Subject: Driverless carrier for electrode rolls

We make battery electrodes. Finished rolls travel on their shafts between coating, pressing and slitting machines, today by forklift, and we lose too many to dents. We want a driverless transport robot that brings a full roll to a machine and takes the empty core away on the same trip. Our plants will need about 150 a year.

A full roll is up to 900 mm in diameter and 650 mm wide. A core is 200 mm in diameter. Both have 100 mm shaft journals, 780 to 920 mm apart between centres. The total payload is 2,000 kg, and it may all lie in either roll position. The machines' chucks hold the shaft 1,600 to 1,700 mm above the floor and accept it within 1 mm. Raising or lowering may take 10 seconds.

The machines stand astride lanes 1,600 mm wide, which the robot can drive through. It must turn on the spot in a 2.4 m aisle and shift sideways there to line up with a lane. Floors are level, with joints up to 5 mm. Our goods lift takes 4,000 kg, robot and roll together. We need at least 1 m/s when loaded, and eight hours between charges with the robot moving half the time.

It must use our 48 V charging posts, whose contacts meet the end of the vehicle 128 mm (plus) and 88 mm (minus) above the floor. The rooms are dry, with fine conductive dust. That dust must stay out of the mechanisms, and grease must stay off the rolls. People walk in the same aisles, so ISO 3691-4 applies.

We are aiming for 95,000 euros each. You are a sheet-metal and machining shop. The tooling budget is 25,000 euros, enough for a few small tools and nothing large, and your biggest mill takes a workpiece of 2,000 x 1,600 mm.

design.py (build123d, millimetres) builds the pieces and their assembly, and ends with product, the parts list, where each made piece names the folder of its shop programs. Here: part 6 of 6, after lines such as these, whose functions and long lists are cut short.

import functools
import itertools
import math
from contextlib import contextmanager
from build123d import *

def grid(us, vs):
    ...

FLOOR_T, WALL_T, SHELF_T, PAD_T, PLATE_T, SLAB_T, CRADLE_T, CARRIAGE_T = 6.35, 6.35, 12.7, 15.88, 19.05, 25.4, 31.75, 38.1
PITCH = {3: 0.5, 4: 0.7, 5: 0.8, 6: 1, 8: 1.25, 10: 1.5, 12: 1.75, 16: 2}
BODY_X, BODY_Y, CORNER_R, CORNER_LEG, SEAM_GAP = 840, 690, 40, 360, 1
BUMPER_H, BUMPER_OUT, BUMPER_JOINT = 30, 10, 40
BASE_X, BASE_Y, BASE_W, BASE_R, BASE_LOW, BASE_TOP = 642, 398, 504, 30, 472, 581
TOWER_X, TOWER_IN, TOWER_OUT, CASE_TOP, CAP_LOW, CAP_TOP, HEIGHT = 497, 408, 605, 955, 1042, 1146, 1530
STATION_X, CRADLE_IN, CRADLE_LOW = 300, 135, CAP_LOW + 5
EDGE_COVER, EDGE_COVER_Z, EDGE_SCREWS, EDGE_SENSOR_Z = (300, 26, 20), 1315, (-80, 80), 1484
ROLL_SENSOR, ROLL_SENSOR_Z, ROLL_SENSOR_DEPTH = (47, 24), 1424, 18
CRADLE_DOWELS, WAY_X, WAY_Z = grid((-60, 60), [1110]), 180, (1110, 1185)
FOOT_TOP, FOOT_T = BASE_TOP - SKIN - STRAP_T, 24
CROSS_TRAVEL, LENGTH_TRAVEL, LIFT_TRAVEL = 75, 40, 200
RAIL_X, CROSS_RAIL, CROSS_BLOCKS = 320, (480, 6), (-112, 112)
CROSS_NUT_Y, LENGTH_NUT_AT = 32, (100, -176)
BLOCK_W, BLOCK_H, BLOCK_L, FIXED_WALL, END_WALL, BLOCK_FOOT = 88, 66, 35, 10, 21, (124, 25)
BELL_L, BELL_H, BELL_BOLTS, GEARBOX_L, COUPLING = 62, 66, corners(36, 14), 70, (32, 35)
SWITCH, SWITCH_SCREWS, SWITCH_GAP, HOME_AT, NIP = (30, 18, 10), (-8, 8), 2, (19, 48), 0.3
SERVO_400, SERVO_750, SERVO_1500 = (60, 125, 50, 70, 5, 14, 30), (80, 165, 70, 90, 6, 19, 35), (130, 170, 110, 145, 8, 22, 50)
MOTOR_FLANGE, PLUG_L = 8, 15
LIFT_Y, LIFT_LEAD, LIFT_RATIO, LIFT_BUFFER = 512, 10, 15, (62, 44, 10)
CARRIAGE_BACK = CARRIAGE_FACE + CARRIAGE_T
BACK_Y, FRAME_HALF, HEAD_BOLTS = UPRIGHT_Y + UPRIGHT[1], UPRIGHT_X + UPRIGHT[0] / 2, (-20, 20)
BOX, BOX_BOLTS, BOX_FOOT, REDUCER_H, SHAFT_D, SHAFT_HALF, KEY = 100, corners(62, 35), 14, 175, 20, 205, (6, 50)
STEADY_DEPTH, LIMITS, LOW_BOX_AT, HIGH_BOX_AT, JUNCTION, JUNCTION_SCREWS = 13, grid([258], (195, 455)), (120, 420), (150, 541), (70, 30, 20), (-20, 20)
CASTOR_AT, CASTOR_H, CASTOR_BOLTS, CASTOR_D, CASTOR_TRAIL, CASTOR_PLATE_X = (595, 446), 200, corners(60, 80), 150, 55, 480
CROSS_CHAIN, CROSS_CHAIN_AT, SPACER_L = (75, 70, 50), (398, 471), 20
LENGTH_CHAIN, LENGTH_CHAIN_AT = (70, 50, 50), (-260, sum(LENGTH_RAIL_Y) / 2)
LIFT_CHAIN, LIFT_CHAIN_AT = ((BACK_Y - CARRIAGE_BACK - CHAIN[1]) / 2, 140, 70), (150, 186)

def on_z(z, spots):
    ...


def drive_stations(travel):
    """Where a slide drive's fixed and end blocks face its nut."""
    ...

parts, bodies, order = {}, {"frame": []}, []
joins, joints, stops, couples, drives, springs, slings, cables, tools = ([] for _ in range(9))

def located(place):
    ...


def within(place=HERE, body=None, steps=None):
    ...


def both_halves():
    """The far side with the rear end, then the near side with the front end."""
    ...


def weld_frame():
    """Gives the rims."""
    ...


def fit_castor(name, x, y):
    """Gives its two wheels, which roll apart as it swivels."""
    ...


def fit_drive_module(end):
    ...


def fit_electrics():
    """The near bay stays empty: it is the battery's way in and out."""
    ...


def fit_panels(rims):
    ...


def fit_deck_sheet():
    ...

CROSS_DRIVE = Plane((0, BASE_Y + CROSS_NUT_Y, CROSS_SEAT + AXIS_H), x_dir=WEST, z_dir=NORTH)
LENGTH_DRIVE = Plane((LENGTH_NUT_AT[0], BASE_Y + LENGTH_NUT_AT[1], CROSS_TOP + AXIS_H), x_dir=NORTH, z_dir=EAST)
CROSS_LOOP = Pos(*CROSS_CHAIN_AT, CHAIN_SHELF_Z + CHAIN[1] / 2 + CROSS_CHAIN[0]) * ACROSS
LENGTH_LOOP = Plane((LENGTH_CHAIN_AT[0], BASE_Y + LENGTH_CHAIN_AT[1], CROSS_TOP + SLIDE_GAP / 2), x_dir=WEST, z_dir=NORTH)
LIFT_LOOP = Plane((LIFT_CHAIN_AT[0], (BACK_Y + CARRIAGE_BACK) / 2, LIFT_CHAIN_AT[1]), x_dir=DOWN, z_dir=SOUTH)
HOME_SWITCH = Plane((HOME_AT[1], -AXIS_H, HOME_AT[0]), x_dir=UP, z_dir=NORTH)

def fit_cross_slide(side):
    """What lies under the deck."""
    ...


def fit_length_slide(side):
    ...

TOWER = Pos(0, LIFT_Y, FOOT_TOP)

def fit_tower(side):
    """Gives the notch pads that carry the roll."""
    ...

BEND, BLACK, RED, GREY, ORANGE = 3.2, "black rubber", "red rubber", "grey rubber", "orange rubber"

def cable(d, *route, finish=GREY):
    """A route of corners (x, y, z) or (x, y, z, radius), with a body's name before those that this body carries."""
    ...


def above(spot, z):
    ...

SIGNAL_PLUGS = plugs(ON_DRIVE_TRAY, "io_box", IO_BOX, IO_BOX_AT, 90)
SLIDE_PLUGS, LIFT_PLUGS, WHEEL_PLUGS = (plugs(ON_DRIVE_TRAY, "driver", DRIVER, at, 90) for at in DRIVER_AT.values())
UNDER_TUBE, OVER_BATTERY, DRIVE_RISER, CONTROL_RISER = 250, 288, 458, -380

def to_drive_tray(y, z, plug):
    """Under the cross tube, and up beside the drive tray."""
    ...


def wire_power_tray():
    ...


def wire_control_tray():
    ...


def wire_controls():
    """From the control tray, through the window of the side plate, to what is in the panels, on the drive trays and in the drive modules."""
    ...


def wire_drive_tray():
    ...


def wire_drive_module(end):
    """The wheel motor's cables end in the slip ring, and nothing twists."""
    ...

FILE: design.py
def wire_slides(side):
    cross, length, lift = f"{side} cross slide", f"{side} length slide", f"{side} lift"
    drive_length = BLOCK_L + BELL_L + GEARBOX_L + SERVO_400[1] + PLUG_L
    x, y, z = (located(CROSS_DRIVE) * Pos(0, 0, drive_stations(CROSS_TRAVEL)[0] - drive_length)).position
    cable(8, (x, y, z), (x, 3, z), (225, 3, 405), (225, 400, 405), (225, 400, UNDER_TUBE), *to_drive_tray(400, 378, SLIDE_PLUGS[3]), finish=ORANGE)
    gland = located(HOME_SWITCH) * Pos(-SWITCH[0] / 2 - 6, 0, SWITCH[2] / 2)
    x, y, z = (located(CROSS_DRIVE) * gland).position
    cable(4, (x, y, z), (x, y - 14, z), (-88, y - 14, z), (-88, y - 14, 330), (240, y - 14, 330), (240, y - 14, UNDER_TUBE), *to_drive_tray(y - 14, 416, SIGNAL_PLUGS[7]))
    rise, beside_rail, (bend, middle, level) = BASE_Y - 19, BASE_Y - 38, LENGTH_LOOP.origin

    def cross_loop(plug, z, offset, top):
        x, radius, (_, y, height) = CROSS_CHAIN_AT[0] + offset, CROSS_CHAIN[0], CROSS_LOOP.position
        run = [(x, 340, z), (x, 340, height - radius), *[(x, y + radius, height + way * radius, radius) for way in (-1, 1)]]
        return [plug, above(plug, z), *run, cross, (x, rise, height + radius), (x, rise, top)]

    def length_loop(z, x):
        radius = LENGTH_CHAIN[0]
        run = [(RAIL_X, middle - radius, z), *[(bend - radius, middle + way * radius, z, radius) for way in (-1, 1)]]
        return [*run, length, (x - 35, middle + radius, z), (x, LIFT_Y + 25, z)]

    tower = lambda x, y, z: (x, LIFT_Y + y, FOOT_TOP + z)
    (x, y, z), over_rail = (located(LENGTH_DRIVE) * Pos(0, 0, drive_stations(LENGTH_TRAVEL)[0] - drive_length)).position, level + 12
    round_rail = on_z(over_rail, [(RAIL_X, beside_rail), (-190, beside_rail), (-190, y + 54), (x - 35, y + 54)])
    cable(8, *cross_loop(SLIDE_PLUGS[1], 378, 15, over_rail), *round_rail, (x - 35, y, z), (x, y, z), finish=ORANGE)
    x, y, z = (located(LENGTH_DRIVE) * gland).position
    cross_x = LENGTH_NUT_AT[0] + drive_stations(LENGTH_TRAVEL)[0] + 9
    round_rail = [(RAIL_X, beside_rail, level), (cross_x, beside_rail, level), (cross_x, beside_rail - 20, over_rail), (cross_x, y + 28, over_rail), (cross_x, y, z)]
    cable(4, *cross_loop(SIGNAL_PLUGS[1], 410, -14, level), *round_rail, (x, y, z))
    plug = REDUCER_H + SERVO_750[1] + PLUG_L
    up_tower = [tower(-150, 25, plug + 35), tower(0, 0, plug + 35), tower(0, 0, plug)]
    cable(9, *cross_loop(LIFT_PLUGS[1], 390, 4, level - 4), *length_loop(level - 4, -150), *up_tower, finish=ORANGE)
    (x, z), y, half = LOW_BOX_AT, BACK_Y - 7, JUNCTION[0] / 2 + 12
    up_tower = [tower(-135, 25, 290), tower(-135, y, 365), tower(x, y, 365), tower(x, y, z - 27)]
    cable(5, *cross_loop(SIGNAL_PLUGS[3], 402, -5.5, level + 6), *length_loop(level + 6, -135), *up_tower)
    with within(TOWER, length):
        for (switch, level), start in zip(LIMITS, (z - 7, z + 7)):
            gland = switch - SWITCH[0] / 2 - 6
            cable(3, (x + half, y, start), (gland - 12 - 15 * (level > z), y, start), (gland - 12, y + 2, level), (gland, y + 2, level))
        (loop, bend), radius, middle = LIFT_CHAIN_AT, LIFT_CHAIN[0], LIFT_LOOP.origin.Y
        run = [(loop, middle + radius, 350), *[(loop, middle + way * radius, bend - radius, radius) for way in (1, -1)]]
        up_carriage = [(loop, middle - radius, 300), (HIGH_BOX_AT[0], CARRIAGE_BACK + 7, 400), (HIGH_BOX_AT[0], CARRIAGE_BACK + 7, HIGH_BOX_AT[1] - 27)]
        cable(5, (x - half, y, z), (x - half - 18, y, z), (x - half - 18, 25, 380), (loop, 25, 380), *run, lift, *up_carriage)
    for hand, way in grid((-1, 1), (-1, 1)):
        start, middle, x, edge = tower(HIGH_BOX_AT[0] + hand * half, CARRIAGE_BACK + 7, HIGH_BOX_AT[1] + 7 * way), TOWER_IN + CRADLE_T / 2, hand * (STATION_X + WAY_X - 1), hand * (TOWER_X + 6)
        inside = [(x, start[1], WAY_Z[0] + 2 * way), (x, middle + 2 * way, WAY_Z[0] + 2 * way), (x, middle + 2 * way, WAY_Z[1]), (edge, middle + 5 * way, WAY_Z[1])]
        to_roll = [(edge, middle - 5, ROLL_SENSOR_Z), (hand * (STATION_X + ROLL_SENSOR[0] / 2), middle - 4, ROLL_SENSOR_Z)]
        to_edge = [(edge, middle + 5, ROLL_SENSOR_Z), (hand * (TOWER_X + 2), middle + 2, EDGE_SENSOR_Z - 25), (hand * (TOWER_X + 2), middle + 2, EDGE_SENSOR_Z - 13.5)]
        cable(3, lift, start, *inside, *(to_roll if way < 0 else to_edge), finish=BLACK)


def lay_cables():
    wire_power_tray()
    wire_control_tray()
    wire_controls()
    for side, end in both_halves():
        wire_drive_tray()
        wire_drive_module(end)
        wire_slides(side)


# ---------------------------------------------------------------- Product


def copies(title):
    make, places = parts[title]
    return [place * make() for place in places]


def listed(make):
    """A piece's line in the parts list, with the threads of a bought one."""
    if "bought" not in make.entry:
        return {"folder": make.folder, **make.entry}
    threads = []
    for feature in make.features:
        if feature["kind"] == "thread":
            threads.append({"male": feature["male"], "d": feature["d"], "pitch": feature["pitch"], "from": list(feature["start"]), "to": list(feature["end"])})
        for spot in feature["points"] if feature["kind"] == "tap" else []:
            end = Vector(spot) - Vector(feature["way"]) * feature["depth"]
            threads.append({"male": False, "d": feature["d"], "pitch": PITCH[feature["d"]], "from": list(spot), "to": list(end)})
    return {**make.entry, "threads": threads} if threads else make.entry

def assemble():
    """Gives the wheels that it rolls on, and the pads that carry the roll."""
    rims = weld_frame()
    wheels = [fit_drive_module(end) for _, end in both_halves()]
    for (end, x), (side, y) in grid((("front", -CASTOR_AT[0]), ("rear", CASTOR_AT[0])), (("near", -CASTOR_AT[1]), ("far", CASTOR_AT[1]))):
        wheels += fit_castor(f"{end} {side}", x, y)
    fit_electrics()
    for side, _ in both_halves():
        fit_cross_slide(side)
    fit_panels(rims)
    for side, _ in both_halves():
        fit_length_slide(side)
    pads = [pad for side, _ in both_halves() for pad in fit_tower(side)]
    for _ in both_halves():
        fit_deck_sheet()
    lay_cables()
    return wheels, pads


if __name__ == "__main__":
    wheels, pads = assemble()
    assembly = Compound(children=[
        *copies("Floor plate"),  # Floor plate
        *copies("Battery runner"),  # Battery runner
        *copies("Clinch nut M6"),  # Clinch nut M6
        *copies("Inner plate"),  # Inner plate
        *copies("Side plate"),  # Side plate
        *copies("Rim"),  # Rim
        *copies("End plate"),  # End plate
        *copies("Castor plate"),  # Castor plate
        *copies("Lifting pad"),  # Lifting pad
        *copies("Bridge"),  # Bridge
        *copies("Cross tube"),  # Cross tube
        *copies("Rail pad"),  # Rail pad
        *copies("Drive shelf"),  # Drive shelf
        *copies("Hatch bearer"),  # Hatch bearer
        *copies("Chain shelf"),  # Chain shelf
        *copies("Seam strap"),  # Seam strap
        *copies("Charge post"),  # Charge post
        *copies("Wheel hanger"),  # Wheel hanger
        *copies("Cable grommet"),  # Cable grommet
        *copies("Wheel gearbox"),  # Wheel gearbox
        *copies("Wheel gearbox output"),  # Wheel gearbox output
        *copies("Wheel gearbox input"),  # Wheel gearbox input
        *copies("Cap screw M8x30"),  # Cap screw M8x30
        *copies("Traction motor"),  # Traction motor
        *copies("Traction rotor"),  # Traction rotor
        *copies("Cap screw M8x20"),  # Cap screw M8x20
        *copies("Wheel centre"),  # Wheel centre
        *copies("Tyre"),  # Tyre
        *copies("Cap screw M10x25"),  # Cap screw M10x25
        *copies("Steering gear"),  # Steering gear
        *copies("Slip ring rotor"),  # Slip ring rotor
        *copies("Slip ring case"),  # Slip ring case
        *copies("Cap screw M4x35"),  # Cap screw M4x35
        *copies("Cap screw M12x30"),  # Cap screw M12x30
        *copies("Slewing ring inner"),  # Slewing ring inner
        *copies("Slewing ring outer"),  # Slewing ring outer
        *copies("Carrier plate"),  # Carrier plate
        *copies("Steering stop"),  # Steering stop
        *copies("Rubber buffer"),  # Rubber buffer
        *copies("Steering gearbox"),  # Steering gearbox
        *copies("Steering gearbox output"),  # Steering gearbox output
        *copies("Steering gearbox input"),  # Steering gearbox input
        *copies("Cap screw M6x80"),  # Cap screw M6x80
        *copies("Steering encoder"),  # Steering encoder
        *copies("Encoder shaft"),  # Encoder shaft
        *copies("Cap screw M4x12"),  # Cap screw M4x12
        *copies("Steering pinion"),  # Steering pinion
        *copies("End washer"),  # End washer
        *copies("Encoder pinion"),  # Encoder pinion
        *copies("Set screw M4x8"),  # Set screw M4x8
        *copies("Cap screw M8x25"),  # Cap screw M8x25
        *copies("Torque arm"),  # Torque arm
        *copies("Cap screw M4x8"),  # Cap screw M4x8
        *copies("Cap screw M4x10"),  # Cap screw M4x10
        *copies("Small motor"),  # Small motor
        *copies("Small rotor"),  # Small rotor
        *copies("Cap screw M5x16"),  # Cap screw M5x16
        *copies("Guide column"),  # Guide column
        *copies("Suspension rail"),  # Suspension rail
        *copies("Cap screw M6x25"),  # Cap screw M6x25
        *copies("Suspension block"),  # Suspension block
        *copies("Carrier cheek"),  # Carrier cheek
        *copies("Cap screw M10x30"),  # Cap screw M10x30
        *copies("Suspension spring"),  # Suspension spring
        *copies("Module plate"),  # Module plate
        *copies("Jack screw"),  # Jack screw
        *copies("Cap screw M12x35"),  # Cap screw M12x35
        *copies("Castor top"),  # Castor top
        *copies("Castor fork"),  # Castor fork
        *copies("Castor wheel"),  # Castor wheel
        *copies("Cap screw M12x25"),  # Cap screw M12x25
        *copies("Code reader"),  # Code reader
        *copies("Power tray"),  # Power tray
        *copies("Clinch nut M4"),  # Clinch nut M4
        *copies("Contactor"),  # Contactor
        *copies("Precharge module"),  # Precharge module
        *copies("Charge fuse"),  # Charge fuse
        *copies("Main fuse"),  # Main fuse
        *copies("Branch fuse"),  # Branch fuse
        *copies("Busbar block"),  # Busbar block
        *copies("Converter"),  # Converter
        *copies("Braking chopper"),  # Braking chopper
        *copies("Brake relay"),  # Brake relay
        *copies("Precharge fuse"),  # Precharge fuse
        *copies("Chopper fuse"),  # Chopper fuse
        *copies("Service fuse"),  # Service fuse
        *copies("Cap screw M6x8"),  # Cap screw M6x8
        *copies("Spacer"),  # Spacer
        *copies("Control tray"),  # Control tray
        *copies("Controller"),  # Controller
        *copies("Safety controller"),  # Safety controller
        *copies("Router"),  # Router
        *copies("Camera hub"),  # Camera hub
        *copies("Standoff"),  # Standoff
        *copies("Interface board"),  # Interface board
        *copies("Cap screw M3x8"),  # Cap screw M3x8
        *copies("Cap screw M5x30"),  # Cap screw M5x30
        *copies("Drive tray"),  # Drive tray
        *copies("Distribution block"),  # Distribution block
        *copies("Signal box"),  # Signal box
        *copies("Slide driver"),  # Slide driver
        *copies("Lift driver"),  # Lift driver
        *copies("Wheel driver"),  # Wheel driver
        *copies("Battery"),  # Battery
        *copies("Cap screw M6x16"),  # Cap screw M6x16
        *copies("Slide bed"),  # Slide bed
        *copies("Cap screw M10x20"),  # Cap screw M10x20
        *copies("Cross rail"),  # Cross rail
        *copies("Slide guide block"),  # Slide guide block
        *copies("Saddle"),  # Saddle
        *copies("Cap screw M8x16"),  # Cap screw M8x16
        *copies("Limit switch"),  # Limit switch
        *copies("Cap screw M3x12"),  # Cap screw M3x12
        *copies("Cross screw"),  # Cross screw
        *copies("Slide nut"),  # Slide nut
        *copies("Cross nut bracket"),  # Cross nut bracket
        *copies("Cap screw M6x20"),  # Cap screw M6x20
        *copies("Fixed block"),  # Fixed block
        *copies("Slide buffer"),  # Slide buffer
        *copies("Slide bearing inner"),  # Slide bearing inner
        *copies("Slide bearing outer"),  # Slide bearing outer
        *copies("Slide lock nut"),  # Slide lock nut
        *copies("Slide coupling"),  # Slide coupling
        *copies("Coupling bell"),  # Coupling bell
        *copies("Slide gearbox"),  # Slide gearbox
        *copies("Slide gearbox output"),  # Slide gearbox output
        *copies("Slide gearbox input"),  # Slide gearbox input
        *copies("Cap screw M5x65"),  # Cap screw M5x65
        *copies("End block"),  # End block
        *copies("End bearing inner"),  # End bearing inner
        *copies("End bearing outer"),  # End bearing outer
        *copies("Cap screw M8x40"),  # Cap screw M8x40
        *copies("Cap screw M8x70"),  # Cap screw M8x70
        *copies("Chain fixed end"),  # Chain fixed end
        *copies("Chain moving end"),  # Chain moving end
        *copies("Cross chain"),  # Cross chain
        *copies("Cap screw M5x10"),  # Cap screw M5x10
        *copies("Levelling stud"),  # Levelling stud
        *copies("Levelling nut"),  # Levelling nut
        *copies("Side skirt"),  # Side skirt
        *copies("Skirt window"),  # Skirt window
        *copies("Speaker"),  # Speaker
        *copies("Panel screw"),  # Panel screw
        *copies("Rear skirt"),  # Rear skirt
        *copies("Bumper"),  # Bumper
        *copies("Bumper joint"),  # Bumper joint
        *copies("Charge block"),  # Charge block
        *copies("Charge bar"),  # Charge bar
        *copies("Sunk screw M5x16"),  # Sunk screw M5x16
        *copies("Sunk screw M6x40"),  # Sunk screw M6x40
        *copies("Terminal sleeve"),  # Terminal sleeve
        *copies("Cable lug"),  # Cable lug
        *copies("Terminal nut"),  # Terminal nut
        *copies("Front skirt"),  # Front skirt
        *copies("Scanner corner"),  # Scanner corner
        *copies("Corner ledge"),  # Corner ledge
        *copies("Corner wall"),  # Corner wall
        *copies("Corner top"),  # Corner top
        *copies("Light housing"),  # Light housing
        *copies("Light lens"),  # Light lens
        *copies("Light board"),  # Light board
        *copies("Board screw"),  # Board screw
        *copies("Stop cup"),  # Stop cup
        *copies("Stop legend"),  # Stop legend
        *copies("Stop button"),  # Stop button
        *copies("Cup clamp"),  # Cup clamp
        *copies("Stop contacts"),  # Stop contacts
        *copies("Antenna window"),  # Antenna window
        *copies("Antenna"),  # Antenna
        *copies("Plain corner"),  # Plain corner
        *copies("Service panel"),  # Service panel
        *copies("Clinch nut M3"),  # Clinch nut M3
        *copies("Sensor bracket"),  # Sensor bracket
        *copies("Depth camera"),  # Depth camera
        *copies("Sonar"),  # Sonar
        *copies("Main switch handle"),  # Main switch handle
        *copies("Main switch"),  # Main switch
        *copies("Release key"),  # Release key
        *copies("Service socket"),  # Service socket
        *copies("Power contacts"),  # Power contacts
        *copies("Button screw M3x6"),  # Button screw M3x6
        *copies("Upper rear panel"),  # Upper rear panel
        *copies("Scanner bracket"),  # Scanner bracket
        *copies("Scanner"),  # Scanner
        *copies("Cap screw M5x12"),  # Cap screw M5x12
        *copies("Corner skirt"),  # Corner skirt
        *copies("Scanner ledge"),  # Scanner ledge
        *copies("Slot pin"),  # Slot pin
        *copies("Upper side panel"),  # Upper side panel
        *copies("Button screw M4x6"),  # Button screw M4x6
        *copies("Upper front panel"),  # Upper front panel
        *copies("Screen"),  # Screen
        *copies("Screen glass"),  # Screen glass
        *copies("Screen clamp"),  # Screen clamp
        *copies("Power button"),  # Power button
        *copies("Data link"),  # Data link
        *copies("Deck hatch"),  # Deck hatch
        *copies("Button screw M4x8"),  # Button screw M4x8
        *copies("Deck insert"),  # Deck insert
        *copies("Cross plate"),  # Cross plate
        *copies("Cap screw M5x40"),  # Cap screw M5x40
        *copies("Length rail"),  # Length rail
        *copies("Length screw"),  # Length screw
        *copies("Length nut bracket"),  # Length nut bracket
        *copies("Side chain fixed end"),  # Side chain fixed end
        *copies("Side chain moving end"),  # Side chain moving end
        *copies("Length chain"),  # Length chain
        *copies("Length plate"),  # Length plate
        *copies("Cap screw M5x20"),  # Cap screw M5x20
        *copies("Dowel"),  # Dowel
        *copies("Diamond pin"),  # Diamond pin
        *copies("Cover pad"),  # Cover pad
        *copies("Tower foot"),  # Tower foot
        *copies("Upright"),  # Upright
        *copies("Buttress"),  # Buttress
        *copies("Cap screw M10x90"),  # Cap screw M10x90
        *copies("Back plate"),  # Back plate
        *copies("Sunk screw M6x16"),  # Sunk screw M6x16
        *copies("Tower node"),  # Tower node
        *copies("Junction box"),  # Junction box
        *copies("Cap screw M4x25"),  # Cap screw M4x25
        *copies("Lift rail"),  # Lift rail
        *copies("Lift guide block"),  # Lift guide block
        *copies("Cross shaft"),  # Cross shaft
        *copies("Shaft key"),  # Shaft key
        *copies("Lift reducer"),  # Lift reducer
        *copies("Lift reducer output"),  # Lift reducer output
        *copies("Lift reducer input"),  # Lift reducer input
        *copies("Lift motor"),  # Lift motor
        *copies("Lift rotor"),  # Lift rotor
        *copies("Coupling key"),  # Coupling key
        *copies("Levelling coupling"),  # Levelling coupling
        *copies("Lift coupling"),  # Lift coupling
        *copies("Lift screw"),  # Lift screw
        *copies("Lift nut"),  # Lift nut
        *copies("Nut block"),  # Nut block
        *copies("Thrust cap"),  # Thrust cap
        *copies("Lift buffer"),  # Lift buffer
        *copies("Thrust bearing inner"),  # Thrust bearing inner
        *copies("Thrust bearing outer"),  # Thrust bearing outer
        *copies("Lift lock nut"),  # Lift lock nut
        *copies("Thrust housing"),  # Thrust housing
        *copies("Reversed box"),  # Reversed box
        *copies("Reversed box output"),  # Reversed box output
        *copies("Reversed box input"),  # Reversed box input
        *copies("Cap screw M6x70"),  # Cap screw M6x70
        *copies("Bevel box"),  # Bevel box
        *copies("Bevel box output"),  # Bevel box output
        *copies("Bevel box input"),  # Bevel box input
        *copies("Lift chain"),  # Lift chain
        *copies("Head plate"),  # Head plate
        *copies("Steady bearing inner"),  # Steady bearing inner
        *copies("Steady bearing outer"),  # Steady bearing outer
        *copies("Cover bearer"),  # Cover bearer
        *copies("Lower case ring"),  # Lower case ring
        *copies("Case end"),  # Case end
        *copies("Upper case ring"),  # Upper case ring
        *copies("Bellows"),  # Bellows
        *copies("Side clamp strip"),  # Side clamp strip
        *copies("End clamp strip"),  # End clamp strip
        *copies("Cap ring"),  # Cap ring
        *copies("Lift carriage"),  # Lift carriage
        *copies("Cap screw M8x35"),  # Cap screw M8x35
        *copies("Cap screw M12x55"),  # Cap screw M12x55
        *copies("Cap screw M5x45"),  # Cap screw M5x45
        *copies("Far front cradle"),  # Far front cradle
        *copies("Notch pad"),  # Notch pad
        *copies("Roll sensor"),  # Roll sensor
        *copies("Cap screw M4x16"),  # Cap screw M4x16
        *copies("Edge sensor"),  # Edge sensor
        *copies("Edge cover"),  # Edge cover
        *copies("Button screw M3x8"),  # Button screw M3x8
        *copies("Cap screw M12x40"),  # Cap screw M12x40
        *copies("Far rear cradle"),  # Far rear cradle
        *copies("Tower cap"),  # Tower cap
        *copies("Cap blank"),  # Cap blank
        *copies("Inner case side"),  # Inner case side
        *copies("Case side"),  # Case side
        *copies("Inner base cover"),  # Inner base cover
        *copies("Cover rib"),  # Cover rib
        *copies("Outer base cover"),  # Outer base cover
        *copies("Hood wall"),  # Hood wall
        *copies("Hood top"),  # Hood top
        *copies("Handle"),  # Handle
        *copies("Near rear cradle"),  # Near rear cradle
        *copies("Near front cradle"),  # Near front cradle
        *copies("Deck sheet"),  # Deck sheet
        *copies("Button screw M6x10"),  # Button screw M6x10
    ])

    product = {
        "name": "Heavy-load roll carrier, 2000 kg",
        "yearly": 150,
        "pieces": {title: listed(make) for title, (make, _) in parts.items()},
        "bodies": bodies,
        "joins": joins,
        # A suspension drops below 0 only over a hollow in the floor, or when the robot is lifted
        "joints": joints,
        # The limit switches end the lift's stroke, and the controller those of the slides, just short of these buffers
        "stops": stops,
        "couples": couples,
        # Rated and peak are what motor and gearing give. A slide needs 2 kN: its driver limits it to 3 kN, and trips on a stall.
        #   A lift's driver does the same at 15 kN, and is its overload cut-out
        "drives": drives,
        # The rated roll may lie in either station, or half of it in each. Here it lies in the rear one
        "tools": tools,
        "springs": springs,
        "slings": slings,
        # With its wheels steered it also runs sideways and turns on the spot
        "rolls": {"along": [1, 0, 0], "wheels": wheels},
        "carries": [{"on": pads, "newtons": 19620}],
        # 48 V, 100 A, plus and minus in 25 mm2 each: battery, 125 A fuse, main switch, two safety contactors in series, busbar
        #   block, and on each drive tray a distribution block with a fuse for each of its three drivers. The battery's own
        #   protection watches cells and heat; the power button wakes it.
        #   The precharge module fills the drivers through 10 ohm (5 A) before the second contactor closes; each of its two
        #   leads has a 10 A fuse.
        #   The chopper (30 A fuse) takes what the motors give back while the contactors are open or the battery is full. If it
        #   overheats or its transistor shorts, its contact tells the safety controller, which opens both contactors.
        # wheel driver (80 A fuse): wheel motor (100 A peak; 4 x 6 mm2, and a cable for brake and encoder, both through the
        #   slip ring) and steering motor (30 A peak);
        # slide driver (30 A fuse): cross and length motor (30 A peak each); lift driver (30 A fuse): lift motor (60 A peak).
        #   One hybrid cable takes power, brake and encoder to each of these four.
        # 48 V, 60 A charge: brass bars, a contactor in each pole, 80 A fuse. The interface board closes the plus pole and the
        #   safety controller the minus pole, at the dock only; it reads both mirror contacts, and frees no drive unless both
        #   have opened. 48 V, 50 A hand charge: service socket, 50 A fuse; no drive is freed while its pilot contacts are open.
        #   Both lines join between main fuse and main switch, so with that switch locked off a charger reaches only the battery.
        # 24 V, 14 A: converter behind the main switch and a 15 A fuse. Its six outputs: the logic of each drive tray with its
        #   signal box; the wheel brake relay (wheel and steering brakes, 2.2 A); the tower brake relay (slide and lift brakes,
        #   2.2 A); the safety controller's outputs; and through the interface board's fuses the controller (with screen and
        #   data link), safety controller, router (with the floor code reader) and camera hub.
        # 5 V, 2.4 A: the camera hub feeds and reads the four cameras.
        # Each signal box feeds and reads four lights, two sonars, a voice alarm and two home switches, and passes bus and 24 V on
        #   to the tower node. The node reads two limit switches, and four cradle sensors by the junction box's 8-core trunk.
        # The safety controller feeds and reads, on two channels, four stop buttons, two edges, two scanners, both wheel motors'
        #   safety encoders (by the slip rings), both steering encoders, the service socket's pilot, the reset contact and the
        #   brake release key. From speed and steering angle it picks the scanners' fields, by their 17-core leads: 1.8 m ahead
        #   in the direction of travel at 1.2 m/s, 0.3 m at 0.3 m/s, and the docking field only under a watched 0.05 m/s.
        #   On a trip the drivers ramp down and it watches the speed fall. At standstill, or at once if the speed does not fall,
        #   it takes away their torque (a safe torque off lead to each) and opens both brake relays, the brakes' only supply;
        #   it reads their feedback contacts before each start. A stop button or edge then opens both contactors too.
        #   The drivers' logic stays on. While the key is held the torque stays off and only the wheel brake relay closes.
        # CANopen runs from the controller to each drive tray (three drivers, signal box, tower node) and to the battery; Ethernet
        #   from the router to controller, scanners and floor code reader.
        "cables": cables,
        "order": order,
        "show": [
            {"move": {"roll": 600}, "seconds": 1.5},
            {"move": {"front steering": 90, "rear steering": 90}, "seconds": 0.8},
            {"move": {"far cross slide": 60, "near cross slide": -60, "far length slide": 35, "near length slide": -35}, "seconds": 1},
            {"move": {"far lift": LIFT_TRAVEL, "near lift": LIFT_TRAVEL}, "seconds": 1.5},
            {"move": {"far cross slide": 0, "near cross slide": 0, "far length slide": 0, "near length slide": 0, "front steering": 0, "rear steering": 0}, "seconds": 1},
            {"move": {"far lift": 0, "near lift": 0, "roll": 0}, "seconds": 1.5},
        ],
        "spec": {"size": [2 * (BODY_X + BUMPER_OUT), 2 * (BODY_Y + BUMPER_OUT), HEIGHT], "grams": 1400000, "volts": 48, "run_hours": 8},
    }
